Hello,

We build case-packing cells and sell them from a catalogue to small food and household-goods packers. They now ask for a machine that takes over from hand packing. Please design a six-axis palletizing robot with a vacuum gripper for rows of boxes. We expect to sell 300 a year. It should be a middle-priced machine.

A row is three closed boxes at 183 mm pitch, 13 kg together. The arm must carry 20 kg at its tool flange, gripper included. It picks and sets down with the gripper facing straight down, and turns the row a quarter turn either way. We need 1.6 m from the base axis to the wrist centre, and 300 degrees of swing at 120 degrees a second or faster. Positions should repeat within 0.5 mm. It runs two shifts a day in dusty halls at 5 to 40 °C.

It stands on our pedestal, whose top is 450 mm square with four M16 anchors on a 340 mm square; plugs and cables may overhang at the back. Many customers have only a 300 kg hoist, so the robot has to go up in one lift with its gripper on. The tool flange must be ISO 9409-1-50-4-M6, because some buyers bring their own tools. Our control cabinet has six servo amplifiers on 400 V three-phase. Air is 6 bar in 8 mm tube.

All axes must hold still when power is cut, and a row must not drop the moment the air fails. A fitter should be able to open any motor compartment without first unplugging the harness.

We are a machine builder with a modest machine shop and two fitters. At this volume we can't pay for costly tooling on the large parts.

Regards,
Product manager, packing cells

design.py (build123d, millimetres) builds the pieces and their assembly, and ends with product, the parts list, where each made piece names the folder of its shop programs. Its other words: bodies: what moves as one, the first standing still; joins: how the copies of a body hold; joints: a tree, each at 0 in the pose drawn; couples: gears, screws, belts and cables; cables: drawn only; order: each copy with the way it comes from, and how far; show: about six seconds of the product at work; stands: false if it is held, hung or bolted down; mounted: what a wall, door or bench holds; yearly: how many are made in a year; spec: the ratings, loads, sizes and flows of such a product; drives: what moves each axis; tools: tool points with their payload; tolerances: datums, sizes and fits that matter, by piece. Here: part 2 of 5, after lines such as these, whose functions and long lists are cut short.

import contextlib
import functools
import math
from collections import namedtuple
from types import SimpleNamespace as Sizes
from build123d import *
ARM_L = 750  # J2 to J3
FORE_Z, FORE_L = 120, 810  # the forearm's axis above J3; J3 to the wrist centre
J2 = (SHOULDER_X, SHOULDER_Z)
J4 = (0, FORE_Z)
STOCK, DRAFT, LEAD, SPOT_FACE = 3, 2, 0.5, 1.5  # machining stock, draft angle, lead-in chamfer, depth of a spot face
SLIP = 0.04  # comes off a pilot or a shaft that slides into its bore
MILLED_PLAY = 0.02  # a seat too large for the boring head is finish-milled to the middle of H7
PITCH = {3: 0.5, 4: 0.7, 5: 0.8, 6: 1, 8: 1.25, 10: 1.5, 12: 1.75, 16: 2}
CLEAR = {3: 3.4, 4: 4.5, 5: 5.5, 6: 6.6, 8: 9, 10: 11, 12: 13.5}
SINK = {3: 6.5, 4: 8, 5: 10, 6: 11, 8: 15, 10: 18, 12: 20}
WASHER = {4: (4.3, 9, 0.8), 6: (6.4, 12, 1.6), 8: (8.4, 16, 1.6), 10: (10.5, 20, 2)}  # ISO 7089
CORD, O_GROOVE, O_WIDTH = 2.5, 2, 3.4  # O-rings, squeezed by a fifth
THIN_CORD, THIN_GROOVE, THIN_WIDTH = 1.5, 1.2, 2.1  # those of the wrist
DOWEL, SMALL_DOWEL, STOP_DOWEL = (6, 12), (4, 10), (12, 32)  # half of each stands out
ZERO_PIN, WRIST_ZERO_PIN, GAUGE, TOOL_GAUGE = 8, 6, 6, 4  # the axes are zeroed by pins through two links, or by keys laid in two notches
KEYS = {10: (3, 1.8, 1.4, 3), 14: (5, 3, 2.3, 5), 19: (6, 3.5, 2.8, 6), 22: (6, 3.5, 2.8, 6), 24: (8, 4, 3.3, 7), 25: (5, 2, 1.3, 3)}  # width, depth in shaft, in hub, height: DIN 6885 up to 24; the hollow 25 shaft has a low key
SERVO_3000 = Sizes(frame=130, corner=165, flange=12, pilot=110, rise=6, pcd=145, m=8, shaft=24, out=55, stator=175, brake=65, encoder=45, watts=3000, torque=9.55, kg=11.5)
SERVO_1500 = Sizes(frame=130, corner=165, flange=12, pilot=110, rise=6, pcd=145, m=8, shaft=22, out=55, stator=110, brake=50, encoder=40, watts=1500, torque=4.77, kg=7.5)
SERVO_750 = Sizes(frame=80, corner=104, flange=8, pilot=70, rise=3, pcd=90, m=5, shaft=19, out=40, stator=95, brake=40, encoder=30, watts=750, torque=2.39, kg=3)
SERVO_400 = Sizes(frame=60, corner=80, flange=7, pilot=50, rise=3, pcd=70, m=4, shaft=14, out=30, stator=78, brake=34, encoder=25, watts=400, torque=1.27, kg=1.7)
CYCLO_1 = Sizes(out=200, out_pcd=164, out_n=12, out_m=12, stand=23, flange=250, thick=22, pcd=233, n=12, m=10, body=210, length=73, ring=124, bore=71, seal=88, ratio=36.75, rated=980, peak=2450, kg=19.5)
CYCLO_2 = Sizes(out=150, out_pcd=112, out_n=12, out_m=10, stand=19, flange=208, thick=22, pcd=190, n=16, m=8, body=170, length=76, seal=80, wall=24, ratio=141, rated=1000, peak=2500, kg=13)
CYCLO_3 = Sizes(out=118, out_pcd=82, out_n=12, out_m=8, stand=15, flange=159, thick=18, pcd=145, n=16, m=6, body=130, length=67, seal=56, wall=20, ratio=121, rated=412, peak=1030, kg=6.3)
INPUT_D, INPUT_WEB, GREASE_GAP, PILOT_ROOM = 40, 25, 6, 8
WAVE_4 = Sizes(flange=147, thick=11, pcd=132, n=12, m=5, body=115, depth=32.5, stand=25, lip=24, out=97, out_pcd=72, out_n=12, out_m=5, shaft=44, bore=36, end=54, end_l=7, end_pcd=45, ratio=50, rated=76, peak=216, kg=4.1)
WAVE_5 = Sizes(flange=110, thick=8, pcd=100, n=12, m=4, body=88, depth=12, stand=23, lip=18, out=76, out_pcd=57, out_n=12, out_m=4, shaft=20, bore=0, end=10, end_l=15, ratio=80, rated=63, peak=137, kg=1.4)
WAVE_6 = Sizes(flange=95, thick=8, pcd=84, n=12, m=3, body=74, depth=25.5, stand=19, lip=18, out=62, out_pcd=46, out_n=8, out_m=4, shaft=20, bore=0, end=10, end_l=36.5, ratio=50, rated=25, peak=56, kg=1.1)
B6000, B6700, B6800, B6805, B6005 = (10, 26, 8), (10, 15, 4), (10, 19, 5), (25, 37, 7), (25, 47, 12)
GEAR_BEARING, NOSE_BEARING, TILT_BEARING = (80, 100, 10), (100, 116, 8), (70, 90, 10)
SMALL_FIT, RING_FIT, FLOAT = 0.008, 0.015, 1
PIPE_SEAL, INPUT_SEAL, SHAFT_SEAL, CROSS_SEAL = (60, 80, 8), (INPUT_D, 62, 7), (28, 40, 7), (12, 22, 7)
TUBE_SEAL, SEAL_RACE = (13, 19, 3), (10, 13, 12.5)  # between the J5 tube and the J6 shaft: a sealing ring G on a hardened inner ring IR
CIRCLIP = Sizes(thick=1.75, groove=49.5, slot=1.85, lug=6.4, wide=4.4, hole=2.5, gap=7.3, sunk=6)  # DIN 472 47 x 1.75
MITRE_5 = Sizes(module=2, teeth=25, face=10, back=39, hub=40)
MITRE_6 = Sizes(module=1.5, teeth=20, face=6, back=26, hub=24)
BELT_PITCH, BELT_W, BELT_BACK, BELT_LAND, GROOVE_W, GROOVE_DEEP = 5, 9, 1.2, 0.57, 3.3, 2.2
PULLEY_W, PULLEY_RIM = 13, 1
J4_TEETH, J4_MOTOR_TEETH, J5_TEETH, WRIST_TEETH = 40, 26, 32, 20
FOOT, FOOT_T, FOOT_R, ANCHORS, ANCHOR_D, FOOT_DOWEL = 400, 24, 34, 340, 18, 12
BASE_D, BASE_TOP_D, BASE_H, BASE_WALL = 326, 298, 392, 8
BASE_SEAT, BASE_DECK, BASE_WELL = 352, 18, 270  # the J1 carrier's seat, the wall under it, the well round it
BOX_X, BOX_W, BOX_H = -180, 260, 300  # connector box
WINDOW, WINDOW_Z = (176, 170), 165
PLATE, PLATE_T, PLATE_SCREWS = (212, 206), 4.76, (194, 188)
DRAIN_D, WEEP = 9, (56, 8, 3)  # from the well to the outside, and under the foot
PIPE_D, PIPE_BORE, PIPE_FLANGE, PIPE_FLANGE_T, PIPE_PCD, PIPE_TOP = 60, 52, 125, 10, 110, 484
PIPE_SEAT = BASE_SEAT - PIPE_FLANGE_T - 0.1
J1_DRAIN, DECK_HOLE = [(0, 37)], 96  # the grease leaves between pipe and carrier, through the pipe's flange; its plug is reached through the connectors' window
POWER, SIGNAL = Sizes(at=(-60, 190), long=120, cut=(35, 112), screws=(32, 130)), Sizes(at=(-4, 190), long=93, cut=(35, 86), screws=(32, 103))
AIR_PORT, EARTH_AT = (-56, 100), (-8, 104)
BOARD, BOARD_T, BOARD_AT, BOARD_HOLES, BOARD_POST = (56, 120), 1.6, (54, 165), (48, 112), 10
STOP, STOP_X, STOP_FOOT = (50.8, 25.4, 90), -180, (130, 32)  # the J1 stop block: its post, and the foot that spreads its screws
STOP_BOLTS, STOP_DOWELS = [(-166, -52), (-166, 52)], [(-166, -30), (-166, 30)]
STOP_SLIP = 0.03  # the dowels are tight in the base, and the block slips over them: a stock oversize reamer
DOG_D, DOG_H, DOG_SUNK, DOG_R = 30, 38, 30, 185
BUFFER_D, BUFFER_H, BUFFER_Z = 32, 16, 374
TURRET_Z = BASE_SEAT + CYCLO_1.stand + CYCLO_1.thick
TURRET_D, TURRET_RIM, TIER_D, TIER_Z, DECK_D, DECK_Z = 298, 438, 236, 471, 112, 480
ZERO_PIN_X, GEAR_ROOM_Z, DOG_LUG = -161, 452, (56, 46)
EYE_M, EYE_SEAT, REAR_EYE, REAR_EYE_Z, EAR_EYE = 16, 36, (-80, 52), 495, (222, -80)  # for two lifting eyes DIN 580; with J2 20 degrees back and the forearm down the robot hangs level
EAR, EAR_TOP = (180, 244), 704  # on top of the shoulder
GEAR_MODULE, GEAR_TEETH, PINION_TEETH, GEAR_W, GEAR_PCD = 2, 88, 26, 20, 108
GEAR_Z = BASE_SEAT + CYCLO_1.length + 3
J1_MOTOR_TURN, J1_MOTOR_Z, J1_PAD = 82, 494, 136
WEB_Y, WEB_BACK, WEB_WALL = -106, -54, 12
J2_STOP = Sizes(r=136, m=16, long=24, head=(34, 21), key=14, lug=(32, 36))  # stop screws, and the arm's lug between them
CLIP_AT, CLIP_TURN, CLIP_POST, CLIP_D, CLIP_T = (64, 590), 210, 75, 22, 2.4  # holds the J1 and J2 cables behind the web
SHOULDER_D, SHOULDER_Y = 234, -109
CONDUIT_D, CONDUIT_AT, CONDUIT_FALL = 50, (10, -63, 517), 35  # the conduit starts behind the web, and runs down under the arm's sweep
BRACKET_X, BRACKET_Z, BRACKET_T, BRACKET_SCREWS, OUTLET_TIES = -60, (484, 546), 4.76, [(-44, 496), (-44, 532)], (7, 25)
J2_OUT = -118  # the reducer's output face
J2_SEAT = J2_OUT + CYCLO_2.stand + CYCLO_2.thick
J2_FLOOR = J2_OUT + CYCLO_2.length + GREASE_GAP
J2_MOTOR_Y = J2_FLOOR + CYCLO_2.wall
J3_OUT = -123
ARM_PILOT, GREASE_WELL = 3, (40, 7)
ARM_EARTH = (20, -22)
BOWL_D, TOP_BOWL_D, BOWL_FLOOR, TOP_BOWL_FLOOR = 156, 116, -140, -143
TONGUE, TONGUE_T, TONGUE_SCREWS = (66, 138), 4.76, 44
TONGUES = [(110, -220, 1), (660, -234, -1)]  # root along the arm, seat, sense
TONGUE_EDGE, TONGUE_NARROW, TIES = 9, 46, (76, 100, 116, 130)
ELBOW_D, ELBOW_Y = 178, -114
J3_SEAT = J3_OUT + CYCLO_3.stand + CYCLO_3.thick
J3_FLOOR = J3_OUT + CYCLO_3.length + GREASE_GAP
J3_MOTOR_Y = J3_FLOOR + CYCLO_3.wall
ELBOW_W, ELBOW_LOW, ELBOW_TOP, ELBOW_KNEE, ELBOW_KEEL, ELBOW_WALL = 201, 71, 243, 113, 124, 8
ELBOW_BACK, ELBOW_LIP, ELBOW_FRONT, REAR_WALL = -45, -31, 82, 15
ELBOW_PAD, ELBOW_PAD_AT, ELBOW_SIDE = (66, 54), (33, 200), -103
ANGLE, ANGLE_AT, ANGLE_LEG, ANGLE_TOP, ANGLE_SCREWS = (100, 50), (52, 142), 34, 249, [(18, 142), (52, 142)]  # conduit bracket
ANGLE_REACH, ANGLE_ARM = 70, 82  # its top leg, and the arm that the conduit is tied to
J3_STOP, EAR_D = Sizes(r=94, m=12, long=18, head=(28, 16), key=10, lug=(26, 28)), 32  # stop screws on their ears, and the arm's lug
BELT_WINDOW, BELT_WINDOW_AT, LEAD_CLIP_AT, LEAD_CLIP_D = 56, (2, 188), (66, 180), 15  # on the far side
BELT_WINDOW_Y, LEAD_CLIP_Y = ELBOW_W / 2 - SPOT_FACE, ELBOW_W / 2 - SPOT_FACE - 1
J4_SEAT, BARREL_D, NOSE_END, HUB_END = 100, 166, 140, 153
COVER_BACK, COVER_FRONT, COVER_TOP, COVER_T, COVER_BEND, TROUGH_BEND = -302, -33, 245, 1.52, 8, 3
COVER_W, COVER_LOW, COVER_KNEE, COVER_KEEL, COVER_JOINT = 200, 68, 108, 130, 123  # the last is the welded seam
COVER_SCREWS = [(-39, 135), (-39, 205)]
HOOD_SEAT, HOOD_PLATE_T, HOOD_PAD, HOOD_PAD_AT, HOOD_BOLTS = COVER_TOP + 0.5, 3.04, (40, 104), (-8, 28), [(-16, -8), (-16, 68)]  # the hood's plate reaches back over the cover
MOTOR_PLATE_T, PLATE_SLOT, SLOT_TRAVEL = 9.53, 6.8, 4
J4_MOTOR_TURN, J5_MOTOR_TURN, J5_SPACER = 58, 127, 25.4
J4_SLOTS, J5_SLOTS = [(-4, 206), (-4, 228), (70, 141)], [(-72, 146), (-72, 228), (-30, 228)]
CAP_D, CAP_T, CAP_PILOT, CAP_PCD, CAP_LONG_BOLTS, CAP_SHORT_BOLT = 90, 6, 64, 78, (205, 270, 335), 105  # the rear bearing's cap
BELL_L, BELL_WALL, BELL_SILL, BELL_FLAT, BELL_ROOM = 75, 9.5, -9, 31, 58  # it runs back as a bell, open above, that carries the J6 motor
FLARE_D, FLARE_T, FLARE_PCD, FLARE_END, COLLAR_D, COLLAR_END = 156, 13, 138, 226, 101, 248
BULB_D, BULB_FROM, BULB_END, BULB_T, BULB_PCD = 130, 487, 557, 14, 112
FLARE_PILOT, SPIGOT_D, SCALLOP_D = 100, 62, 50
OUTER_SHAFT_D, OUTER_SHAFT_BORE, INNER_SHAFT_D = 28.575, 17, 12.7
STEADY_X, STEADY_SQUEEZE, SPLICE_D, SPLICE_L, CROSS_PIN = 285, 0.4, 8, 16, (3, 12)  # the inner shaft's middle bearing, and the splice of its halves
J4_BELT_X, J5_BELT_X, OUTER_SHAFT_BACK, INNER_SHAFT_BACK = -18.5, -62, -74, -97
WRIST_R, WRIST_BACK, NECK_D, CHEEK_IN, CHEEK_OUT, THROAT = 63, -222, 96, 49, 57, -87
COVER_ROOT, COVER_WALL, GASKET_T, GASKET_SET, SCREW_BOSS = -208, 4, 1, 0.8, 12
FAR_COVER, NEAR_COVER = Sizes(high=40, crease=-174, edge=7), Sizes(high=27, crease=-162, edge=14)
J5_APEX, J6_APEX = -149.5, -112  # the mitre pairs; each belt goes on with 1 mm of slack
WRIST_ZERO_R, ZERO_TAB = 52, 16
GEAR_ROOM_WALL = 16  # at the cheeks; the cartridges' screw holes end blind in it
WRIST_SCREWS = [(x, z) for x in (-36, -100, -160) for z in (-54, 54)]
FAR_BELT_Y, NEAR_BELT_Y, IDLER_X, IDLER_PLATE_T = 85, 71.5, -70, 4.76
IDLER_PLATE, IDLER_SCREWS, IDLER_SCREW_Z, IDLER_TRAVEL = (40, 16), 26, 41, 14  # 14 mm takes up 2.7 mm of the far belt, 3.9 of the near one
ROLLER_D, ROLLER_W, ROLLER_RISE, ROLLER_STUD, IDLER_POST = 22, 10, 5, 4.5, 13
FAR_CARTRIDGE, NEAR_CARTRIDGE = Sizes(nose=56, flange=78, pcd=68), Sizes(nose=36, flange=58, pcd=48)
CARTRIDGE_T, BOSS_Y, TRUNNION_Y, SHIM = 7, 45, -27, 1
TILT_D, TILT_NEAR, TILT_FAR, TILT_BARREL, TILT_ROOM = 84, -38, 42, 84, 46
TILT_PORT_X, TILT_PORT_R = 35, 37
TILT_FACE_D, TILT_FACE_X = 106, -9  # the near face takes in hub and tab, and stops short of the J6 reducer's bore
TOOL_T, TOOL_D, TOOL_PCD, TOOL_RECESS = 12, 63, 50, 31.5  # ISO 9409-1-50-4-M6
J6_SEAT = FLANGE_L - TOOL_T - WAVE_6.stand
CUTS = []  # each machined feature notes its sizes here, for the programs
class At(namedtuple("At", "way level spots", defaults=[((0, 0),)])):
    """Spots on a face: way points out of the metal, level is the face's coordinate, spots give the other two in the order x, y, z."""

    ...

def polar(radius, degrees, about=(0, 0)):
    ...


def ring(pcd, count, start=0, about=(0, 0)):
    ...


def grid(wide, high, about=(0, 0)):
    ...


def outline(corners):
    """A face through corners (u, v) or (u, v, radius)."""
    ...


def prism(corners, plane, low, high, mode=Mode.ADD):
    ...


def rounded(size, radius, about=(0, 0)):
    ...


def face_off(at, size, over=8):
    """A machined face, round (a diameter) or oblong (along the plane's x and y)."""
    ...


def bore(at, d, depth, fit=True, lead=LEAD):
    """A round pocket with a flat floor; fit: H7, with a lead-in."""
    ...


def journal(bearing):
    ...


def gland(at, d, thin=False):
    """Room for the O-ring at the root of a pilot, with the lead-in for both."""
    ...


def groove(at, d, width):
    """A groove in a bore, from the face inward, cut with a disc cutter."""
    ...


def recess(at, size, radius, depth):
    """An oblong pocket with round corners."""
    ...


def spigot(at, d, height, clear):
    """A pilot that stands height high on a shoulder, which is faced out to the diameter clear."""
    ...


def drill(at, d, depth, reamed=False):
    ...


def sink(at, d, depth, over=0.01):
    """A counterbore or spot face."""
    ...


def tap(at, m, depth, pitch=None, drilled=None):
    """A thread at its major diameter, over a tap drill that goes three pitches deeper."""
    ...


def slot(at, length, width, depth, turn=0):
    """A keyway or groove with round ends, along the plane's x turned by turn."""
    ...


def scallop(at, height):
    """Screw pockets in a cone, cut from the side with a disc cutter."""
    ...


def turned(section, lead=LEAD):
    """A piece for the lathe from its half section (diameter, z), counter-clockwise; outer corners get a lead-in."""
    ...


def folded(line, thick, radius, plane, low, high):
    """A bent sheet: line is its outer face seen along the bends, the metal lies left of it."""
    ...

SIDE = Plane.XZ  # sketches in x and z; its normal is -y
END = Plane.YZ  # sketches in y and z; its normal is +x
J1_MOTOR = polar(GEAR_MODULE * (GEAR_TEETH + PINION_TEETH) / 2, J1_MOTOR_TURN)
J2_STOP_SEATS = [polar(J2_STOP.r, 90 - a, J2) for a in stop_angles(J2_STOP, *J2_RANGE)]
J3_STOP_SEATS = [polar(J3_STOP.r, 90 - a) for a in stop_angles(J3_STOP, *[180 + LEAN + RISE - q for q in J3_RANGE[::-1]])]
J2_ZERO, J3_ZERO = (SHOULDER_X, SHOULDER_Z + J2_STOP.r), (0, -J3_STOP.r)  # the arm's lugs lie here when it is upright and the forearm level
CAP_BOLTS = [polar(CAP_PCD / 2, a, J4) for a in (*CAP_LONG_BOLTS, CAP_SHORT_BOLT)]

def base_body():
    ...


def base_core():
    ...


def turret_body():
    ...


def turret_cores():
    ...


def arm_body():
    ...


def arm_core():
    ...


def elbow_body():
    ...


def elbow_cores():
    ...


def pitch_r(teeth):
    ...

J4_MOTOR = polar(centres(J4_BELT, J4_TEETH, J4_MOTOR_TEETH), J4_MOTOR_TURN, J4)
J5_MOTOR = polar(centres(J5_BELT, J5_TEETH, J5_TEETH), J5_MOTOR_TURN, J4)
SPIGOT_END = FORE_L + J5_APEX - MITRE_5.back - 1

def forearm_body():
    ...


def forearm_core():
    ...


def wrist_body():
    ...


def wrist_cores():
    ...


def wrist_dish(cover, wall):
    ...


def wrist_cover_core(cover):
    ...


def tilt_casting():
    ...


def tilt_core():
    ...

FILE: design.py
CARRIER_BOLTS = ring(CYCLO_1.out_pcd, CYCLO_1.out_n, 15)
FOOT_DOWELS = ring(FOOT - 36, 2, 90)
JACK_SCREWS = grid(240, FOOT - 36)
PIPE_SCREWS = ring(PIPE_PCD, 4, 45)
PLATE_BOLTS = grid(*PLATE_SCREWS, (0, WINDOW_Z)) + [(0, WINDOW_Z + side * PLATE_SCREWS[1] / 2) for side in (-1, 1)]
J1_PLUGS = [polar(84, a) for a in (0, 180)]
J2_PLUGS = [polar(77, a, J2) for a in (0, 90)]
J3_PLUG, WRIST_PLUG, WRIST_OUTLET = [(J3_FLOOR - 3, 0)], [(-160, 0)], [(-106, -32)]
J3_PLUG_X = ELBOW_D / 2 - 5
ARM_PLUGS = [(BOWL_FLOOR, (0, 0)), (TOP_BOWL_FLOOR, (0, ARM_L))]
J1_PLUG_Z = TIER_Z - 3


def case_bolts(unit, about=(0, 0)):
    return ring(unit.pcd, unit.n, 180 / unit.n, about)


def out_bolts(unit, about=(0, 0)):
    return ring(unit.out_pcd, unit.out_n, 180 / unit.out_n, about)


def out_dowel(unit, about=(0, 0), turn=0):
    return [polar(unit.out_pcd / 2, turn, about)]


def motor_bolts(servo, about=(0, 0)):
    return ring(servo.pcd, 4, 45, about)


def tongue_screws(root, way):
    return [(side * TONGUE_SCREWS / 2, root - way * TONGUE_EDGE) for side in (-1, 1)]


def grease_port(at, through):
    """M10 x 1 for a DIN 908 plug, on a spot face."""
    sink(at, 16, 0, 7)
    tap(at, 10, 11 if through > 16 else through + 2, pitch=1, drilled=through + 4)


def stop_seats(at, stop):
    sink(at, stop.head[0] + 2, 0, 3)
    tap(at, stop.m, stop.long + 1.5 * PITCH[stop.m])


def dowel_hole(at, size=DOWEL, slip=0):
    drill(at, size[0] + slip, size[1] / 2 + 0.5, reamed=True)


def reducer_seat(unit, centre, front, seat, floor):
    """A cycloidal reducer's case is sunk in its boss, on a pilot; the bore behind it is the datum for the motor's seat."""
    bore(At("-Y", front, [centre]), unit.flange + 2, seat - front, fit=False)
    gland(At("-Y", seat, [centre]), unit.body)
    bore(At("-Y", seat + O_WIDTH, [centre]), unit.body + MILLED_PLAY, floor - seat - O_WIDTH, lead=0)
    bore(At("-Y", floor, [centre]), INPUT_D + 6, unit.wall - PILOT_ROOM - INPUT_SEAL[2] + 1)
    tap(At("-Y", seat, case_bolts(unit, centre)), unit.m, 2 * unit.m + 2)


def motor_seat(servo, centre, level):
    """The motor's pilot with room for an O-ring, and the seat of the input gear's lip seal."""
    bore(At("+Y", level, [centre]), servo.pilot + MILLED_PLAY, PILOT_ROOM)
    bore(At("+Y", level - PILOT_ROOM, [centre]), INPUT_SEAL[1], INPUT_SEAL[2])
    tap(At("+Y", level, motor_bolts(servo, centre)), servo.m, 15)


def make_base():
    deck = BASE_SEAT + ARM_PILOT
    with BuildPart() as base:
        add(base_body())
        add(base_core(), mode=Mode.SUBTRACT)
        drill(At("+Z", deck + STOCK, CARRIER_BOLTS), CLEAR[CYCLO_1.out_m], BASE_DECK + 14)
        face_off(At("-Z", 0), (FOOT + 4, FOOT + 4))
        slot(At("-Z", 0, [(FOOT / 2 - WEEP[0] / 2 + 6, 0)]), *WEEP)
        drill(At("-Z", 0, grid(ANCHORS, ANCHORS)), ANCHOR_D, FOOT_T + 1)
        drill(At("-Z", 0, FOOT_DOWELS), FOOT_DOWEL, FOOT_T + 1, reamed=True)
        tap(At("-Z", 0, JACK_SCREWS), 10, FOOT_T + 3)  # for levelling
        sink(At("-Z", BASE_SEAT - BASE_DECK, CARRIER_BOLTS), 24, 0, 5)
        face_off(At("+Z", deck), BASE_WELL - 14, 5)
        bore(At("+Z", deck), CYCLO_1.out + MILLED_PLAY, ARM_PILOT)
        bore(At("+Z", BASE_SEAT), PIPE_FLANGE, BASE_SEAT - PIPE_SEAT)
        tap(At("+Z", PIPE_SEAT, PIPE_SCREWS), 5, 15)
        sink(At("+Z", FOOT_T - 2, grid(ANCHORS, ANCHORS)), 36, 0, 4)
        face_off(At("+Z", BOX_H, [(STOP_X - 1, 0)]), (STOP[0] + 4, BOX_W + 20), 6)
        tap(At("+Z", BOX_H, STOP_BOLTS), 12, 20.7, drilled=23.5)
        drill(At("+Z", BOX_H, STOP_DOWELS), STOP_DOWEL[0], STOP_DOWEL[1] / 2 + 0.5, reamed=True)
        face_off(At("-X", BOX_X, [(0, 180)]), (BOX_W + 30, 260), 12)
        tap(At("-X", BOX_X, PLATE_BOLTS), 5, 10)
        for way, side in (("-Y", -1), ("+Y", 1)):
            drill(At(way, side * (BASE_TOP_D / 2 + 2), [(0, deck + DRAIN_D / 2 - LEAD)]), DRAIN_D, 26)
    return base.part


def make_turret():
    with BuildPart() as turret:
        add(turret_body())
        add(turret_cores(), mode=Mode.SUBTRACT)
        face_off(At("-Z", TURRET_Z), (2 * DOG_R + DOG_LUG[0] + 10, TURRET_D + 10), 8)
        gland(At("-Z", TURRET_Z), CYCLO_1.body)
        bore(At("-Z", TURRET_Z + O_WIDTH), CYCLO_1.body + MILLED_PLAY, GEAR_Z - 2 - TURRET_Z - O_WIDTH, lead=0)
        face_off(At("-Z", GEAR_ROOM_Z), DECK_D + 20, 4)
        bore(At("-Z", GEAR_ROOM_Z), GEAR_BEARING[1], GEAR_BEARING[2] + FLOAT)
        tap(At("-Z", TURRET_Z, case_bolts(CYCLO_1)), CYCLO_1.m, 20, drilled=22.5)
        bore(At("-Z", TURRET_Z, [(DOG_R, 0)]), DOG_D, DOG_SUNK)
        tap(At("-Z", TURRET_Z + DOG_SUNK, [(DOG_R, 0)]), 10, DOG_LUG[1] - DOG_SUNK + 3)
        drill(At("-Z", TURRET_Z, [(ZERO_PIN_X, 0)]), ZERO_PIN, 32, reamed=True)
        face_off(At("+Z", DECK_Z), PIPE_SEAL[1] + 8, 5)
        bore(At("+Z", DECK_Z), PIPE_SEAL[1], PIPE_SEAL[2])
        bore(At("+Z", DECK_Z - PIPE_SEAL[2]), PIPE_D + 4, 10, fit=False)
        face_off(At("+Z", J1_MOTOR_Z, [J1_MOTOR]), (J1_PAD + 10, J1_PAD + 4), 7)
        bore(At("+Z", J1_MOTOR_Z, [J1_MOTOR]), SERVO_3000.pilot + MILLED_PLAY, PILOT_ROOM)
        tap(At("+Z", J1_MOTOR_Z, motor_bolts(SERVO_3000, J1_MOTOR)), SERVO_3000.m, 15)
        grease_port(At("+Z", J1_PLUG_Z, J1_PLUGS), 13)
        for level, centre in ((REAR_EYE_Z, REAR_EYE), (EAR_TOP, EAR_EYE)):
            sink(At("+Z", level, [centre]), EYE_SEAT + 2, 0, 3)
            tap(At("+Z", level, [centre]), EYE_M, 29, drilled=32)
        reducer_seat(CYCLO_2, J2, SHOULDER_Y, J2_SEAT, J2_FLOOR)
        stop_seats(At("-Y", WEB_Y + SPOT_FACE, J2_STOP_SEATS), J2_STOP)
        drill(At("-Y", WEB_Y, [J2_ZERO]), ZERO_PIN, WEB_BACK - WEB_Y + 1, reamed=True)
        tap(At("-Y", WEB_Y, BRACKET_SCREWS), 5, 15)
        face_off(At("+Y", J2_MOTOR_Y, [J2]), SERVO_3000.corner + 20, 4)
        motor_seat(SERVO_3000, J2, J2_MOTOR_Y)
        tap(At("+Y", J2_MOTOR_Y, J2_PLUGS), 10, 11, pitch=1, drilled=CYCLO_2.wall + 2)
        sink(At("+Y", WEB_BACK - SPOT_FACE, [CLIP_AT]), 14, 0, 3)
        tap(At("+Y", WEB_BACK - SPOT_FACE, [CLIP_AT]), 6, 17)
    return turret.part


def make_lower_arm():
    with BuildPart() as arm:
        add(arm_body())
        add(arm_core(), mode=Mode.SUBTRACT)
        for z, out, floor, unit in ((0, J2_OUT, BOWL_FLOOR, CYCLO_2), (ARM_L, J3_OUT, TOP_BOWL_FLOOR, CYCLO_3)):
            face_off(At("+Y", out + ARM_PILOT, [(0, z)]), unit.out + 12, 4)
            bore(At("+Y", out + ARM_PILOT, [(0, z)]), unit.out + MILLED_PLAY, ARM_PILOT)
            drill(At("+Y", out, out_bolts(unit, (0, z))), CLEAR[unit.out_m], out - floor + 3)
            dowel_hole(At("+Y", out, out_dowel(unit, (0, z))))
            sink(At("-Y", floor, out_bolts(unit, (0, z))), WASHER[unit.out_m][1] + 2, 0, 3)
        for z, y in ((J2_STOP.r, WEB_Y - 2), (ARM_L - J3_STOP.r, ELBOW_Y - 2)):
            drill(At("+Y", y, [(0, z)]), ZERO_PIN, 10, reamed=True)
        sink(At("-Y", BOWL_FLOOR, [(ARM_EARTH[0], ARM_EARTH[1] + 7)]), 31, 0, 3)
        tap(At("-Y", BOWL_FLOOR, [ARM_EARTH]), 6, 12)
        for root, y, way in TONGUES:
            face_off(At("-Y", y, [(0, root - way * 12)]), (TONGUE[0] + 10, 32), 4)
            tap(At("-Y", y, tongue_screws(root, way)), 5, 9, drilled=16)
        for level, centre in ARM_PLUGS:  # the reducers' grease outlets
            grease_port(At("-Y", level, [centre]), 16)
    return arm.part


def make_elbow_housing():
    lip = COVER_W / 2 - COVER_T
    with BuildPart() as elbow:
        add(elbow_body())
        add(elbow_cores(), mode=Mode.SUBTRACT)
        reducer_seat(CYCLO_3, (0, 0), ELBOW_Y, J3_SEAT, J3_FLOOR)
        face_off(At("-Y", ELBOW_SIDE, [(37, 175)]), (84, 112), 4)
        stop_seats(At("-Y", ELBOW_Y + SPOT_FACE, J3_STOP_SEATS), J3_STOP)
        drill(At("-Y", ELBOW_Y, [J3_ZERO]), ZERO_PIN, 25, reamed=True)
        tap(At("-Y", ELBOW_SIDE, ANGLE_SCREWS), 6, 14)
        for way, side in (("-Y", -1), ("+Y", 1)):
            face_off(At(way, side * lip, [(ELBOW_LIP - 10, 176)]), (20, 160), 3)
            tap(At(way, side * lip, COVER_SCREWS), 5, 10)
        face_off(At("+Y", J3_MOTOR_Y), SERVO_1500.frame - 7, 4)
        sink(At("+Y", J3_MOTOR_Y, motor_bolts(SERVO_1500)), 18, 0, 4)
        motor_seat(SERVO_1500, (0, 0), J3_MOTOR_Y)
        face_off(At("+Y", BELT_WINDOW_Y, [BELT_WINDOW_AT]), BELT_WINDOW + 8, 3)
        bore(At("+Y", BELT_WINDOW_Y, [BELT_WINDOW_AT]), BELT_WINDOW, ELBOW_WALL, fit=False)
        sink(At("+Y", LEAD_CLIP_Y, [LEAD_CLIP_AT]), 30, 0, 3)
        tap(At("+Y", LEAD_CLIP_Y, [LEAD_CLIP_AT]), 6, 12)
        face_off(At("+Z", HOOD_SEAT, [HOOD_PAD_AT]), (HOOD_PAD[0] + 24, HOOD_PAD[1] + 24), 6)
        tap(At("+Z", HOOD_SEAT, HOOD_BOLTS), 6, 13)
        face_off(At("+X", J4_SEAT, [J4]), BARREL_D + 6, 4)
        bore(At("+X", J4_SEAT, [J4]), WAVE_4.body + MILLED_PLAY, WAVE_4.depth + 1)
        tap(At("+X", J4_SEAT, case_bolts(WAVE_4, J4)), WAVE_4.m, 13)
        grease_port(At("+X", J3_PLUG_X, J3_PLUG), 21)
        grease_port(At("-X", -J3_PLUG_X, J3_PLUG), 21)
        face_off(At("-X", ELBOW_BACK, [(0, 176)]), (ELBOW_W + 10, 146), 4)
        face_off(At("-X", ELBOW_BACK, [J4]), CAP_D + 12, 4)
        bore(At("-X", ELBOW_BACK, [J4]), CAP_D + 1, CAP_T, fit=False)
        bore(At("-X", ELBOW_BACK + CAP_T, [J4]), CAP_PILOT, REAR_WALL - CAP_T + 1)
        tap(At("-X", ELBOW_BACK + CAP_T, CAP_BOLTS), 6, 17)
        tap(At("-X", ELBOW_BACK, J4_SLOTS + J5_SLOTS), 6, 17)
    return elbow.part


FLARE_BOLTS, BULB_BOLTS = ring(FLARE_PCD, 8, 22.5), ring(BULB_PCD, 6)
FLARE_DOWEL, BULB_DOWEL = [(0, -FLARE_PCD / 2)], [(0, -BULB_PCD / 2)]
FRONT_BEARING_X = SPIGOT_END - CIRCLIP.sunk - B6005[2]


def make_forearm():
    with BuildPart() as tube:
        add(forearm_body())
        add(forearm_core(), mode=Mode.SUBTRACT)
        face_off(At("-X", HUB_END), FLARE_D + 4, 7)
        bore(At("-X", HUB_END), FLARE_PILOT, 5)
        drill(At("-X", HUB_END, FLARE_BOLTS), CLEAR[6], FLARE_T + 1)
        dowel_hole(At("-X", HUB_END, FLARE_DOWEL))
        scallop(At("+X", HUB_END + FLARE_T, ring(FLARE_PCD - 12 + SCALLOP_D, 8, 22.5)), 40)
        face_off(At("+X", SPIGOT_END), SPIGOT_D + 10, 5)
        spigot(At("+X", BULB_END), SPIGOT_D - SLIP, SPIGOT_END - BULB_END, BULB_D + 4)
        bore(At("+X", SPIGOT_END), B6005[1], SPIGOT_END - FRONT_BEARING_X)
        groove(At("+X", SPIGOT_END - CIRCLIP.sunk + CIRCLIP.slot), CIRCLIP.groove, CIRCLIP.slot)
        bore(At("+X", FRONT_BEARING_X), SHAFT_SEAL[1], SHAFT_SEAL[2] + 1)
        dowel_hole(At("+X", BULB_END, BULB_DOWEL))
        drill(At("+X", BULB_END, BULB_BOLTS), CLEAR[6], BULB_T + 1)
        scallop(At("-X", BULB_END - BULB_T, ring(BULB_PCD - 12 + SCALLOP_D, 6)), 50)
    return tube.part


IDLER_BOLTS = [(IDLER_X + side * IDLER_SCREWS / 2, IDLER_SCREW_Z) for side in (-1, 1)]


def make_wrist_housing():
    joint = BULB_END - FORE_L
    with BuildPart() as wrist:
        add(wrist_body())
        add(wrist_cores(), mode=Mode.SUBTRACT)
        face_off(At("-X", joint), BULB_D + 4, 6)
        gland(At("-X", joint), SPIGOT_D)
        bore(At("-X", joint + O_WIDTH), SPIGOT_D, SPIGOT_END - BULB_END + 6 - O_WIDTH)
        dowel_hole(At("-X", joint, BULB_DOWEL))
        tap(At("-X", joint, BULB_BOLTS), 6, 12.5, drilled=14.5)
        for way, side, apex, cartridge in (("+Y", 1, J5_APEX, FAR_CARTRIDGE), ("-Y", -1, J6_APEX, NEAR_CARTRIDGE)):
            cheek = side * CHEEK_OUT
            face_off(At(way, cheek, [(-75, 0)]), (290, 2 * WRIST_R + 6), 4)
            gland(At(way, cheek, [(apex, 0)]), cartridge.nose, thin=True)
            bore(At(way, cheek - side * THIN_WIDTH, [(apex, 0)]), cartridge.nose, 18, lead=0.3)
            tap(At(way, cheek, ring(cartridge.pcd, 4, 45, (apex, 0))), 4, 10)
            tap(At(way, cheek, WRIST_SCREWS), 4, 10)
            tap(At(way, cheek, IDLER_BOLTS), 4, 13)
        bore(At("+Y", CHEEK_OUT), WAVE_5.body, CHEEK_OUT - CHEEK_IN + 1)
        tap(At("+Y", CHEEK_OUT, case_bolts(WAVE_5)), WAVE_5.m, 10)
        bore(At("-Y", -CHEEK_OUT), TILT_BEARING[1], TILT_BEARING[2] + FLOAT / 2)
        bore(At("-Y", -CHEEK_OUT + TILT_BEARING[2] + FLOAT / 2), TILT_BEARING[1] - 6, 3, fit=False)
        drill(At("-Y", -CHEEK_OUT, [(-WRIST_ZERO_R, 0)]), WRIST_ZERO_PIN, CHEEK_OUT - BOSS_Y + 1, reamed=True)
        tap(At("-Y", -CHEEK_OUT, WRIST_PLUG), 10, GEAR_ROOM_WALL + 2, pitch=1)
        tap(At("+Y", CHEEK_OUT, WRIST_OUTLET), 10, GEAR_ROOM_WALL + 2, pitch=1)
    return wrist.part


COVER_GRIP = 9


def make_wrist_cover(cover):
    with BuildPart() as dish:
        add(wrist_dish(cover, 0))
        add(wrist_cover_core(cover), mode=Mode.SUBTRACT)
        face_off(At("-Z", 0, [(-75, 0)]), (290, 2 * WRIST_R + 6), 5)
        drill(At("-Z", 0, WRIST_SCREWS), CLEAR[4], COVER_GRIP + 1)
        sink(At("+Z", cover.high, WRIST_SCREWS), SINK[4], cover.high - COVER_GRIP)
    return dish.part


def make_far_cover():
    return make_wrist_cover(FAR_COVER)


def make_near_cover():
    return make_wrist_cover(NEAR_COVER)


TILT_BOLTS = ring(WAVE_5.out_pcd, WAVE_5.out_n)[2:-1]  # none where the J6 gear passes


def make_tilt_body():
    with BuildPart() as tilt:
        add(tilt_casting())
        add(tilt_core(), mode=Mode.SUBTRACT)
        face_off(At("+Y", TILT_FAR + 2), TILT_D + 4, 4)
        bore(At("+Y", TILT_FAR + 2), WAVE_5.out, 2)
        face_off(At("-Y", TILT_NEAR, [(TILT_FACE_X, 0)]), TILT_FACE_D, 6)
        bore(At("-Y", TILT_NEAR), TILT_BEARING[0], TRUNNION_Y - TILT_NEAR)
        bore(At("-Y", TRUNNION_Y), TILT_ROOM + 2 * THIN_CORD, THIN_GROOVE, fit=False)
        bore(At("-Y", TRUNNION_Y + THIN_GROOVE), TILT_ROOM - 2, 22 - TRUNNION_Y - THIN_GROOVE, fit=False)
        drill(At("-Y", TILT_NEAR, [(-WRIST_ZERO_R, 0)]), WRIST_ZERO_PIN, 8, reamed=True)
        drill(At("-Y", TRUNNION_Y, TILT_BOLTS), CLEAR[4], 38)
        drill(At("+Y", TILT_FAR, TILT_BOLTS), CLEAR[4], 38)
        face_off(At("+X", J6_SEAT), WAVE_6.flange + 4, 6)
        gland(At("+X", J6_SEAT), WAVE_6.body, thin=True)
        bore(At("+X", J6_SEAT - THIN_WIDTH), WAVE_6.body, WAVE_6.depth + 0.5 - THIN_WIDTH, lead=0.3)
        bore(At("+X", J6_SEAT - WAVE_6.depth - 0.5), 36, 36, fit=False)
        tap(At("+X", J6_SEAT, case_bolts(WAVE_6)), WAVE_6.m, 6.8, drilled=7.6)
        slot(At("+X", J6_SEAT, [(WAVE_6.flange / 2 + 1, 0)]), 10, TOOL_GAUGE, 5)
        for way, side in (("+Z", 1), ("-Z", -1)):
            grease_port(At(way, side * TILT_PORT_R, [(TILT_PORT_X, 0)]), 19)
    return tilt.part


# ================================================================ turned and hobbed pieces, all about z
def keyway(d, z, length=10):
    slot(At("+X", d / 2, [(0, z)]), length, KEYS[d][0], KEYS[d][1], 90)

def make_cable_pipe():  # keeps grease and harness apart; the mouth is flared
    top = PIPE_TOP - PIPE_SEAT
    with BuildPart() as pipe:
        turned([(PIPE_BORE, 0), (PIPE_FLANGE - 0.15, 0), (PIPE_FLANGE - 0.15, PIPE_FLANGE_T), (PIPE_D, PIPE_FLANGE_T), (PIPE_D, top - 3), (PIPE_D - 2, top), (PIPE_D - 4, top), (PIPE_BORE, top - 6)])
        drill(At("+Z", PIPE_FLANGE_T, PIPE_SCREWS), CLEAR[5], PIPE_FLANGE_T + 1)
        sink(At("+Z", PIPE_FLANGE_T, PIPE_SCREWS), SINK[5], 5)
        tap(At("-Z", 0, J1_DRAIN), 10, PIPE_FLANGE_T + 2, pitch=1)
    return pipe.part


def hobbed(teeth, low, high, first=0):
    """Involute tooth gaps, 20 degrees; one lies on +x, turned by first."""
    CUTS.append(("hob", None, dict(teeth=teeth, low=low, high=high, backlash=BACKLASH)))
    pitch = GEAR_MODULE * teeth / 2
    base, root, tip = pitch * math.cos(math.radians(20)), pitch - 1.25 * GEAR_MODULE, pitch + GEAR_MODULE + 0.3

    def flank(radius, side):
        involute = lambda r: math.tan(a := math.acos(min(base / r, 1))) - a
        return polar(radius, side * math.degrees((math.pi * GEAR_MODULE / 2 + BACKLASH) / (2 * pitch) + involute(radius) - involute(pitch)))

    start = max(base, root + 0.6)
    with BuildSketch(mode=Mode.PRIVATE) as gap:
        with BuildLine():
            for side in (1, -1):
                ThreePointArc(flank(start, side), flank((start + tip) / 2, side), flank(tip, side))
            Polyline(flank(start, 1), (root, flank(start, 1)[1] - 0.3), (root, flank(start, -1)[1] + 0.3), flank(start, -1))
            Line(flank(tip, 1), flank(tip, -1))
        make_face()
    cutter = Solid.extrude(Pos(0, 0, low) * gap.face(), (0, 0, high - low))
    add([Rot(0, 0, first + 360 * k / teeth) * cutter for k in range(teeth)], mode=Mode.SUBTRACT)


BACKLASH = 0.1
GEAR_BOLTS = ring(GEAR_PCD, 6, 30)
GEAR_HUB = GEAR_ROOM_Z - GEAR_Z


def make_centre_gear():
    tip, bore_d = GEAR_MODULE * (GEAR_TEETH + 2), PIPE_D + 4
    with BuildPart() as gear:
        turned([(bore_d, 0), (CYCLO_1.ring, 0), (CYCLO_1.ring, -1.5), (tip, -1.5), (tip, GEAR_W), (GEAR_BEARING[0] + 8, GEAR_W), (GEAR_BEARING[0] + 6, GEAR_W + 1), (GEAR_BEARING[0] + 6, GEAR_HUB),
                (journal(GEAR_BEARING), GEAR_HUB), (journal(GEAR_BEARING), GEAR_HUB + GEAR_BEARING[2]), (bore_d, GEAR_HUB + GEAR_BEARING[2])])
        drill(At("+Z", GEAR_W, GEAR_BOLTS), CLEAR[6], GEAR_W + 1)
        sink(At("+Z", GEAR_W, GEAR_BOLTS), SINK[6], 9)
        hobbed(GEAR_TEETH, -1.5, GEAR_W)
    return gear.part


PINION_L, PINION_SEAT = J1_MOTOR_Z - SERVO_3000.rise - 1 - GEAR_Z, J1_MOTOR_Z - SERVO_3000.out - 1 - GEAR_Z


def make_pinion():
    tip, d = GEAR_MODULE * (PINION_TEETH + 2), SERVO_3000.shaft
    with BuildPart() as pinion:
        turned([(33, 0), (tip, 0), (tip, GEAR_W + 2), (44, GEAR_W + 2), (42, GEAR_W + 3), (42, PINION_L), (d + 0.02, PINION_L), (d + 0.02, PINION_SEAT), (33, PINION_SEAT)])
        prism(rounded((d / 2 + KEYS[d][2], KEYS[d][0]), 0.1, (d / 4 + KEYS[d][2] / 2, 0)), Plane.XY, 0, PINION_L, Mode.SUBTRACT)
        hobbed(PINION_TEETH, 0, GEAR_W + 2)
    return pinion.part


def make_stop_dog():  # its upper part is sunk in the turret
    long = DOG_H + DOG_SUNK
    with BuildPart() as dog:
        turned([(CLEAR[10], 0), (DOG_D - SLIP, 0), (DOG_D - SLIP, long), (CLEAR[10], long)])
    return dog.part


NOSE_GRIP, J4_NOTCH = 8, [(BARREL_D / 2 - 2, 0)]


def make_nose_ring():  # z = 0 at the J4 seat
    end, unit = NOSE_END - J4_SEAT, WAVE_4
    shoulder = end - NOSE_BEARING[2] - FLOAT / 2
    with BuildPart() as nose:
        turned([(unit.flange + 0.5, 0.4), (BARREL_D, 0.4), (BARREL_D, end), (NOSE_BEARING[1], end), (NOSE_BEARING[1], shoulder), (NOSE_BEARING[1] - 4, shoulder), (NOSE_BEARING[1] - 4, unit.stand),
                (unit.body + SLIP, unit.stand), (unit.body + SLIP, unit.thick), (unit.flange + 0.5, unit.thick)])
        drill(At("+Z", end, case_bolts(unit)), CLEAR[unit.m], end - unit.thick + 1)
        sink(At("+Z", end, case_bolts(unit)), SINK[unit.m], end - unit.thick - NOSE_GRIP)
        slot(At("+Z", end, J4_NOTCH), 14, GAUGE, 8)
    return nose.part


HUB_X, HUB_WEB = J4_SEAT + WAVE_4.stand, 12


def make_forearm_hub():  # z = 0 on the J4 output
    end, seat, neck = HUB_END - HUB_X, NOSE_END - HUB_X, journal(NOSE_BEARING)
    with BuildPart() as hub:
        turned([(34, -2), (WAVE_4.shaft + 8 - SLIP, -2), (WAVE_4.shaft + 8 - SLIP, 0), (neck, 0), (neck, seat), (neck + 4, seat), (neck + 4, seat + 1), (FLARE_D, seat + 1), (FLARE_D, end),
                (FLARE_PILOT - SLIP, end), (FLARE_PILOT - SLIP, end + 4), (88, end + 4), (88, HUB_WEB), (34, HUB_WEB)])
        drill(At("+Z", HUB_WEB, out_bolts(WAVE_4)), CLEAR[WAVE_4.out_m], HUB_WEB + 1)
        tap(At("+Z", end, FLARE_BOLTS), 6, end - seat + 1)
        dowel_hole(At("+Z", end, FLARE_DOWEL))
        slot(At("+Z", end, J4_NOTCH), 14, GAUGE, end - seat - 0.5)
    return hub.part


def pulley_grooves(teeth, low, high):
    """HTD 5M grooves, one on +x."""
    radius = pitch_r(teeth) - BELT_LAND
    with BuildSketch(mode=Mode.PRIVATE) as groove:
        with Locations((radius - GROOVE_DEEP + 3, 0)):
            SlotOverall(6, GROOVE_W)
    cutter = Solid.extrude(Pos(0, 0, low) * groove.face(), (0, 0, high - low))
    add([Rot(0, 0, 360 * k / teeth) * cutter for k in range(teeth)], mode=Mode.SUBTRACT)


J4_INPUT_X = J4_SEAT - WAVE_4.depth - WAVE_4.end_l
J4_PULLEY_FACE = 10
J4_PULLEY_L = J4_INPUT_X - J4_BELT_X + J4_PULLEY_FACE / 2


def make_j4_pulley():  # z = 0 on the unit's input end; it reaches back to the J4 motor's belt
    tip, end = 2 * (pitch_r(J4_TEETH) - BELT_LAND), J4_PULLEY_L
    rim, floor = end - J4_PULLEY_FACE, end - B6805[2] - FLOAT
    with BuildPart() as pulley:
        turned([(WAVE_4.end + SLIP, -3), (58, -3), (58, 2), (56, 4), (56, rim - 1.5), (tip + 5, rim - 1.5), (tip + 5, rim), (tip, rim), (tip, end), (B6805[1], end), (B6805[1], floor),
                (33, floor), (33, 0), (WAVE_4.end + SLIP, 0)])
        drill(At("+Z", end, ring(WAVE_4.end_pcd, 6, 30)), CLEAR[4], end / 2 + 2)
        drill(At("-Z", 0, ring(WAVE_4.end_pcd, 6, 30)), CLEAR[4], end / 2 + 2)
        pulley_grooves(J4_TEETH, rim, end)
    return pulley.part


OUTER_SHOULDERS = (J4_INPUT_X - J4_PULLEY_L + B6805[2], FRONT_BEARING_X)
COUPLING_X = INNER_SHAFT_BACK - 1
OUTER_SHAFT_END, INNER_SHAFT_END = FORE_L + J5_APEX - 10, FORE_L + J6_APEX - 12
INNER_BEARING_X = OUTER_SHAFT_END - TUBE_SEAL[2] - 2 * FLOAT - B6800[2]  # the J6 shaft's front bearing, with the seal before it in the same bore
WASHER_SEAT_X = OUTER_SHAFT_BACK + B6800[2] + FLOAT  # its rear bearing floats, and the wave washer draws the front one onto its shoulder
SEAL_LAND = 2 * SHAFT_SEAL[2]  # hardened and ground, like those of the cross shafts


def gear_key(gear):
    """From the apex to the middle of the key."""
    return gear.back - 6


def make_outer_shaft():  # drives J5; it is held at the front and floats behind, and only its bearings' seats are tight; z is the forearm's x
    (back, front), end, seat, eased = OUTER_SHOULDERS, OUTER_SHAFT_END, journal(B6805), B6805[0] - SLIP / 2
    land, small = front - SEAL_LAND, B6800[1]
    with BuildPart() as shaft:
        turned([(small, OUTER_SHAFT_BACK), (eased, OUTER_SHAFT_BACK), (eased, ELBOW_BACK - 1), (seat, ELBOW_BACK), (seat, back), (OUTER_SHAFT_D, back), (OUTER_SHAFT_D, land - 1), (SHAFT_SEAL[0], land),
                (SHAFT_SEAL[0], front), (seat, front), (seat, front + B6005[2]), (eased, front + B6005[2] + 1), (eased, end), (small, end),
                (small, INNER_BEARING_X), (OUTER_SHAFT_BORE, INNER_BEARING_X), (OUTER_SHAFT_BORE, WASHER_SEAT_X), (small, WASHER_SEAT_X)], 0.3)
        keyway(25, J5_BELT_X)
        keyway(25, FORE_L + J5_APEX - gear_key(MITRE_5))
    return shaft.part


# J6 is driven by a shaft in two halves, with a ball bearing shut in between them; that lifts its whirl from 3,000 to 8,000 rpm, twice its speed
SPLICE_X = STEADY_X + B6700[2]
CROSS_PIN_X = SPLICE_X + SPLICE_L / 2  # the pin's hole is reamed through both halves, once they are pressed together


def make_inner_shaft():  # the front half; z is the forearm's x
    front, seat = INNER_BEARING_X, journal(B6800)
    with BuildPart() as shaft:
        turned([(0, SPLICE_X), (INNER_SHAFT_D, SPLICE_X), (INNER_SHAFT_D, front), (seat, front), (seat, INNER_SHAFT_END), (0, INNER_SHAFT_END)])
        drill(At("-Z", SPLICE_X), SPLICE_D, SPLICE_L + 1, reamed=True)
        drill(At("+X", INNER_SHAFT_D / 2, [(0, CROSS_PIN_X)]), CROSS_PIN[0], INNER_SHAFT_D + 1, reamed=True)
        keyway(10, FORE_L + J6_APEX - gear_key(MITRE_6))
    return shaft.part


def make_inner_shaft_tail():  # the rear half
    back, seat, tenon = OUTER_SHAFT_BACK + B6800[2], journal(B6700), SPLICE_D + 0.02
    with BuildPart() as shaft:
        turned([(0, INNER_SHAFT_BACK), (seat, INNER_SHAFT_BACK), (seat, back), (INNER_SHAFT_D, back), (INNER_SHAFT_D, STEADY_X), (seat, STEADY_X), (seat, SPLICE_X - 0.2), (tenon, SPLICE_X - 0.2),
                (tenon, SPLICE_X + SPLICE_L), (0, SPLICE_X + SPLICE_L)], 0.3)
        drill(At("+X", INNER_SHAFT_D / 2, [(0, CROSS_PIN_X)]), CROSS_PIN[0], INNER_SHAFT_D + 1, reamed=True)
        keyway(10, COUPLING_X + 9)
    return shaft.part


def make_bearing_cap():  # z = 0 on the elbow's rear face; the bearing's seat and the J6 motor's pilot are bored in one hold
    pilot, deep, back, floor = CAP_PILOT - SLIP, REAR_WALL - 3, -BELL_L - BELL_WALL, B6805[2] + FLOAT
    long_bolts, middle = [polar(CAP_PCD / 2, a) for a in CAP_LONG_BOLTS], [(0, -BELL_L / 2)]
    with BuildPart() as cap:
        turned([(SERVO_400.pilot, back), (CAP_D, back), (CAP_D, CAP_T), (pilot, CAP_T), (pilot, deep), (B6805[1] - 4, deep), (B6805[1] - 4, floor), (B6805[1], floor), (B6805[1], 0), (SERVO_400.pilot, 0)])
        for way, level in (("+Z", CAP_T), ("-Z", back)):
            drill(At(way, level, long_bolts), CLEAR[6], (CAP_T - back) / 2 + 1)
        drill(At("+Z", CAP_T, [polar(CAP_PCD / 2, CAP_SHORT_BOLT)]), CLEAR[6], CAP_T + 1)
        tap(At("-Z", back, motor_bolts(SERVO_400)), SERVO_400.m, BELL_WALL + 2)
        # The window for the J5 belt and the coupling, and the flat that the other two motors pass
        recess(At("+Y", CAP_D / 2, middle), (CAP_D + 24, BELL_L), 10, CAP_D / 2 - BELL_SILL)
        recess(At("+Y", BELL_SILL, middle), (BELL_ROOM, BELL_L), 10, BELL_ROOM / 2 + BELL_SILL)
        recess(At("+Y", CAP_D / 2, [(0, back + BELL_WALL / 2)]), (CAP_D, 22), 10, CAP_D / 2 - BELL_FLAT)
    return cap.part


def bearing_seats(gear, belt_y):
    """A cross shaft's two bearings: their outer faces, from the apex."""
    return gear.back + SHIM, belt_y - PULLEY_W / 2 - SHIM


def cross_steps(gear, belt_y):
    """A cross shaft's start, the two shoulders of its seal's land, and its end, from the apex."""
    low, high = bearing_seats(gear, belt_y)
    return gear.back - 14, low + B6000[2], high - B6000[2], belt_y + PULLEY_W / 2


def make_cross_shaft(gear, belt_y):  # z = 0 at the mitre pair's apex
    (start, low, high, end), seat = cross_steps(gear, belt_y), journal(B6000)
    with BuildPart() as shaft:
        turned([(0, start), (seat, start), (seat, low), (CROSS_SEAL[0], low), (CROSS_SEAL[0], high), (seat, high), (seat, end), (0, end)])
        keyway(10, gear_key(gear))
        keyway(10, belt_y)
    return shaft.part


def make_far_shaft():
    return make_cross_shaft(MITRE_5, FAR_BELT_Y)


def make_near_shaft():
    return make_cross_shaft(MITRE_6, NEAR_BELT_Y)


def seal_seat(high):
    return high - B6000[2] - 1 - CROSS_SEAL[2]


def twin_seats(low, high):
    """The bore for two bearings and the lip seal between them."""
    (_, outer, wide), seal = B6000, CROSS_SEAL[1]
    return [(outer, high), (outer, high - wide), (seal, high - wide), (seal, seal_seat(high)), (seal - 3, seal_seat(high)), (seal - 3, low + wide), (outer, low + wide), (outer, low)]


def make_cartridge(size, gear, belt_y):  # carries a cross shaft
    (low, high), top = bearing_seats(gear, belt_y), CHEEK_OUT + CARTRIDGE_T
    boss = [(36, top), (36, high)] if high > top else []
    with BuildPart() as cartridge:
        turned([(size.nose - SLIP, low), (size.nose - SLIP, CHEEK_OUT), (size.flange, CHEEK_OUT), (size.flange, top), *boss, *twin_seats(low, high)])
        drill(At("+Z", top, ring(size.pcd, 4, 45)), CLEAR[4], CARTRIDGE_T + 1)
        sink(At("+Z", top, ring(size.pcd, 4, 45)), SINK[4], 3)
    return cartridge.part


def make_far_cartridge():
    return make_cartridge(FAR_CARTRIDGE, MITRE_5, FAR_BELT_Y)


def make_near_cartridge():
    return make_cartridge(NEAR_CARTRIDGE, MITRE_6, NEAR_BELT_Y)


TRUNNION_GRIP, TRUNNION_RELIEF = 5, 0.3  # it seats on its nose, over the O-ring; the collar stands clear of the tilt body


def make_trunnion():  # the tilt body's near journal, with the J6 drive through it
    (low, high), d = bearing_seats(MITRE_6, NEAR_BELT_Y), TILT_BEARING[0]
    collar, shoulder = TRUNNION_RELIEF - TILT_NEAR, CHEEK_OUT - TILT_BEARING[2]
    with BuildPart() as trunnion:
        turned([(d - SLIP, low), (d - SLIP, collar), (d + 5, collar), (d + 5, shoulder), (journal(TILT_BEARING), shoulder), (journal(TILT_BEARING), CHEEK_OUT), (38, CHEEK_OUT), (38, high), *twin_seats(low, high)])
        drill(At("+Z", CHEEK_OUT, TILT_BOLTS), CLEAR[4], CHEEK_OUT - low + 1)
        sink(At("+Z", CHEEK_OUT, TILT_BOLTS), SINK[4], CHEEK_OUT - low - TRUNNION_GRIP)
    return trunnion.part


TOOL_BOLTS, TOOL_DOWEL, TOOL_GRIP = ring(TOOL_PCD, 4, 45), [(TOOL_PCD / 2, 0)], 7.5


def make_tool_flange():  # ISO 9409-1-50-4-M6
    pilot = WAVE_6.shaft + 8 - SLIP
    with BuildPart() as flange:
        turned([(14, -2), (pilot, -2), (pilot, 0), (TOOL_D - 0.02, 0), (TOOL_D - 0.02, TOOL_T), (TOOL_RECESS, TOOL_T), (TOOL_RECESS, TOOL_T - 6), (14, TOOL_T - 6)])
        drill(At("+Z", TOOL_T, out_bolts(WAVE_6)), CLEAR[4], TOOL_T + 1)
        sink(At("+Z", TOOL_T, out_bolts(WAVE_6)), SINK[4], TOOL_T - TOOL_GRIP)
        tap(At("+Z", TOOL_T, TOOL_BOLTS), 6, TOOL_T + 2)
        drill(At("+Z", TOOL_T, TOOL_DOWEL), 6, 8, reamed=True)
        drill(At("+Z", TOOL_T, out_dowel(WAVE_6, turn=180)), SMALL_DOWEL[0], TOOL_T + 1, reamed=True)
        slot(At("+Z", TOOL_T, [(0, TOOL_D / 2 + 2)]), 10, TOOL_GAUGE, 5, 90)
    return flange.part


def make_centring_plug():  # locates the adapter in the tool flange's recess
    with BuildPart() as plug:
        turned([(0, -8), (20.05, -8), (20.05, 0), (TOOL_RECESS - SLIP, 0), (TOOL_RECESS - SLIP, 5), (0, 5)])
    return plug.part


# ================================================================ milled, sawn and laser-cut pieces
def stop_outline(stock=0):
    (_, thick, high), (wide, foot) = STOP, STOP_FOOT
    half = [(wide / 2, BOX_H - stock), (wide / 2, BOX_H + foot + SPOT_FACE, 3), (thick / 2, BOX_H + foot + SPOT_FACE, 10), (thick / 2, BOX_H + high, 2)]
    return outline(half + [(-y, *rest) for y, *rest in half[::-1]])


def make_stop_block():  # its post yields before its screws and dowels, and so takes up a runaway
    (long, thick, high), (wide, foot) = STOP, STOP_FOOT
    with BuildPart() as block:
        extrude(END.offset(STOP_X - long / 2) * stop_outline(), long, (1, 0, 0))
        face_off(At("-Z", BOX_H, [(STOP_X, 0)]), (long + 4, wide + 4))
        dowel_hole(At("-Z", BOX_H, STOP_DOWELS), STOP_DOWEL, STOP_SLIP)
        drill(At("-Z", BOX_H, STOP_BOLTS), CLEAR[12], foot + 3)
        sink(At("+Z", BOX_H + foot, STOP_BOLTS), SINK[12], 0, 3)
        drill(At("+Z", BOX_H + high, [(ZERO_PIN_X, 0)]), ZERO_PIN, 12, reamed=True)
        tap(At("+Y", thick / 2, [(-DOG_R, BUFFER_Z)]), 8, thick + 2.5)
    return block.part


def cut_out(plane, spots, size, reach=30):
    """Laser-cut holes: size is a diameter, or (along the plane's x, along its y, corner radius)."""
    with BuildSketch(plane.offset(-reach), mode=Mode.PRIVATE) as holes:
        with Locations(*spots):
            if not isinstance(size, tuple):
                Circle(size / 2)
            elif 2 * size[2] < min(size[:2]):
                RectangleRounded(*size)
            else:
                SlotOverall(max(size[:2]), min(size[:2]), rotation=90 * (size[1] > size[0]))
    extrude(holes.sketch, 2 * reach, plane.z_dir, mode=Mode.SUBTRACT)


PLUG_BOLTS = [spot for plug in (POWER, SIGNAL) for spot in grid(*plug.screws, plug.at)]
BOARD_BOLTS = grid(*BOARD_HOLES, BOARD_AT)


def make_connector_plate():  # x = 0 on its gasket
    with BuildPart() as plate:
        prism(rounded(PLATE, 8, (0, WINDOW_Z)), END, -PLATE_T, 0)
        cut_out(END, PLATE_BOLTS, CLEAR[5])
        for plug in (POWER, SIGNAL):
            cut_out(END, [plug.at], (*plug.cut, 3))
        cut_out(END, [AIR_PORT], 16.5)
        for spots, m in ((PLUG_BOLTS, 4), (BOARD_BOLTS, 3), ([EARTH_AT], 6)):
            tap(At("-X", -PLATE_T, spots), m, PLATE_T + 2 * PITCH[m])
    return plate.part


def make_plate_gasket():
    with BuildPart() as gasket:
        prism(rounded(PLATE, 8), Plane.XY, 0, GASKET_T)
        cut_out(Plane.XY, [(0, 0)], (*WINDOW, 14))
        cut_out(Plane.XY, [(y, z - WINDOW_Z) for y, z in PLATE_BOLTS], CLEAR[5])
    return gasket.part


BRACKET_BEND = 6
OUTLET_SIDE = CONDUIT_D / 2 - CONDUIT_AT[0]
OUTLET_LINE = [(-BRACKET_T, -BRACKET_X), (-BRACKET_T, OUTLET_SIDE), (BRACKET_BEND + 1, OUTLET_SIDE)]


def make_conduit_plate():  # x is the height, y = 0 on the turret's web; its tongue reaches into the arch, and the conduit is tied to it
    (low, high), start = BRACKET_Z, (CONDUIT_AT[2], CONDUIT_AT[1] - WEB_Y)
    upper, lower = (polar(ANGLE_LEG / 2, side - CONDUIT_FALL, start) for side in (0, 180))
    slope = math.tan(math.radians(CONDUIT_FALL))
    root = upper[0] - (upper[1] - BRACKET_BEND - 1) * slope
    with BuildPart() as plate:
        folded(OUTLET_LINE, BRACKET_T, BRACKET_BEND, END, low, root)
        prism([(low, -BRACKET_X), (low, OUTLET_SIDE + BRACKET_T + BRACKET_BEND + 2), (high, OUTLET_SIDE + BRACKET_T + BRACKET_BEND + 2, 3), (high, -BRACKET_X, 4)], SIDE, 0, BRACKET_T)
        prism([(low, BRACKET_BEND + 1), (root, BRACKET_BEND + 1), (*upper, 2), (*lower, 2), (low, lower[1] - (lower[0] - low) / slope)], Plane.XY, OUTLET_SIDE, OUTLET_SIDE + BRACKET_T)
        cut_out(SIDE, [(z, -x) for x, z in BRACKET_SCREWS], CLEAR[5], 8)
    return plate.part


def make_cable_tongue():  # its root at y = 0, reaching toward -y
    (wide, long), narrow = TONGUE, TONGUE_NARROW
    half = [(wide / 2, 0, 3), (wide / 2, -54, 8), (narrow / 2, -66, 8), (narrow / 2, -long, 5)]
    with BuildPart() as tongue:
        prism(half + [(-x, y, r) for x, y, r in half[::-1]], Plane.XY, 0, TONGUE_T)
        cut_out(Plane.XY, tongue_screws(0, 1), CLEAR[5])
    return tongue.part


BRACKET_LINE = [(ELBOW_SIDE - BRACKET_T + reach, z) for reach, z in ((ANGLE_REACH, ANGLE_TOP), (0, ANGLE_TOP), (0, ANGLE_AT[1]))]


def make_conduit_bracket():  # an L on the elbow's side, with its leg bent over the top
    (long, high), (x, z) = ANGLE, ANGLE_AT
    front, y = x + long / 2, ELBOW_SIDE - BRACKET_T
    with BuildPart() as bracket:
        folded(BRACKET_LINE, BRACKET_T, BRACKET_BEND, END, front - ANGLE_LEG, front)
        prism([(x - long / 2, z - high / 2, 4), (front, z - high / 2, 4), (front, z + high / 2), (x - long / 2, z + high / 2, 4)], SIDE, -ELBOW_SIDE, -y)
        prism(rounded((ANGLE_ARM, ANGLE_LEG), 0, (front - ANGLE_ARM / 2, y + ANGLE_REACH - ANGLE_LEG / 2)), Plane.XY, ANGLE_TOP - BRACKET_T, ANGLE_TOP)
        cut_out(SIDE.offset(-y), ANGLE_SCREWS, CLEAR[6], 10)
    return bracket.part


def motor_plate(corners, servo, centre, slots):  # x = 0 on its seat; the slots tension the belt
    prism(corners, END, -MOTOR_PLATE_T, 0)
    cut_out(END, [centre], servo.pilot + 0.5)
    cut_out(END, slots, (PLATE_SLOT, PLATE_SLOT + SLOT_TRAVEL, 4))
    tap(At("-X", -MOTOR_PLATE_T, motor_bolts(servo, centre)), servo.m, MOTOR_PLATE_T + 2 * PITCH[servo.m])


def make_j4_motor_plate():
    with BuildPart() as plate:
        motor_plate([(-16, 241, 4), (92, 241, 10), (92, 127, 4), (56, 127, 4), (50, 151, 4), (2, 151, 4), (2, 186, 4), (-16, 192, 4)], SERVO_750, J4_MOTOR, J4_SLOTS)
    return plate.part


J5_PLATE_EDGE = [(-62, 134, 4), (-95, 134, 4), (-95, 239, 8), (-18, 239, 4)]


def make_j5_motor_plate():
    with BuildPart() as plate:
        motor_plate([*J5_PLATE_EDGE, (-18, 155, 4), (-58, 155, 4)], SERVO_400, J5_MOTOR, J5_SLOTS)
    return plate.part


def make_j5_motor_spacer():  # reaches round the pulley, and leads the motor's heat into the casting
    with BuildPart() as spacer:
        prism([*J5_PLATE_EDGE, (-18, 220, 4), (-66, 220, 12), (-83, 203, 12), (-83, 170, 12), (-62, 150, 4)], END, -J5_SPACER, 0)
        drill(At("-X", -J5_SPACER, J5_SLOTS), CLEAR[6], J5_SPACER + 1)
    return spacer.part


IDLER_Z = pitch_r(WRIST_TEETH) + BELT_BACK + ROLLER_D / 2  # where it first touches a straight belt
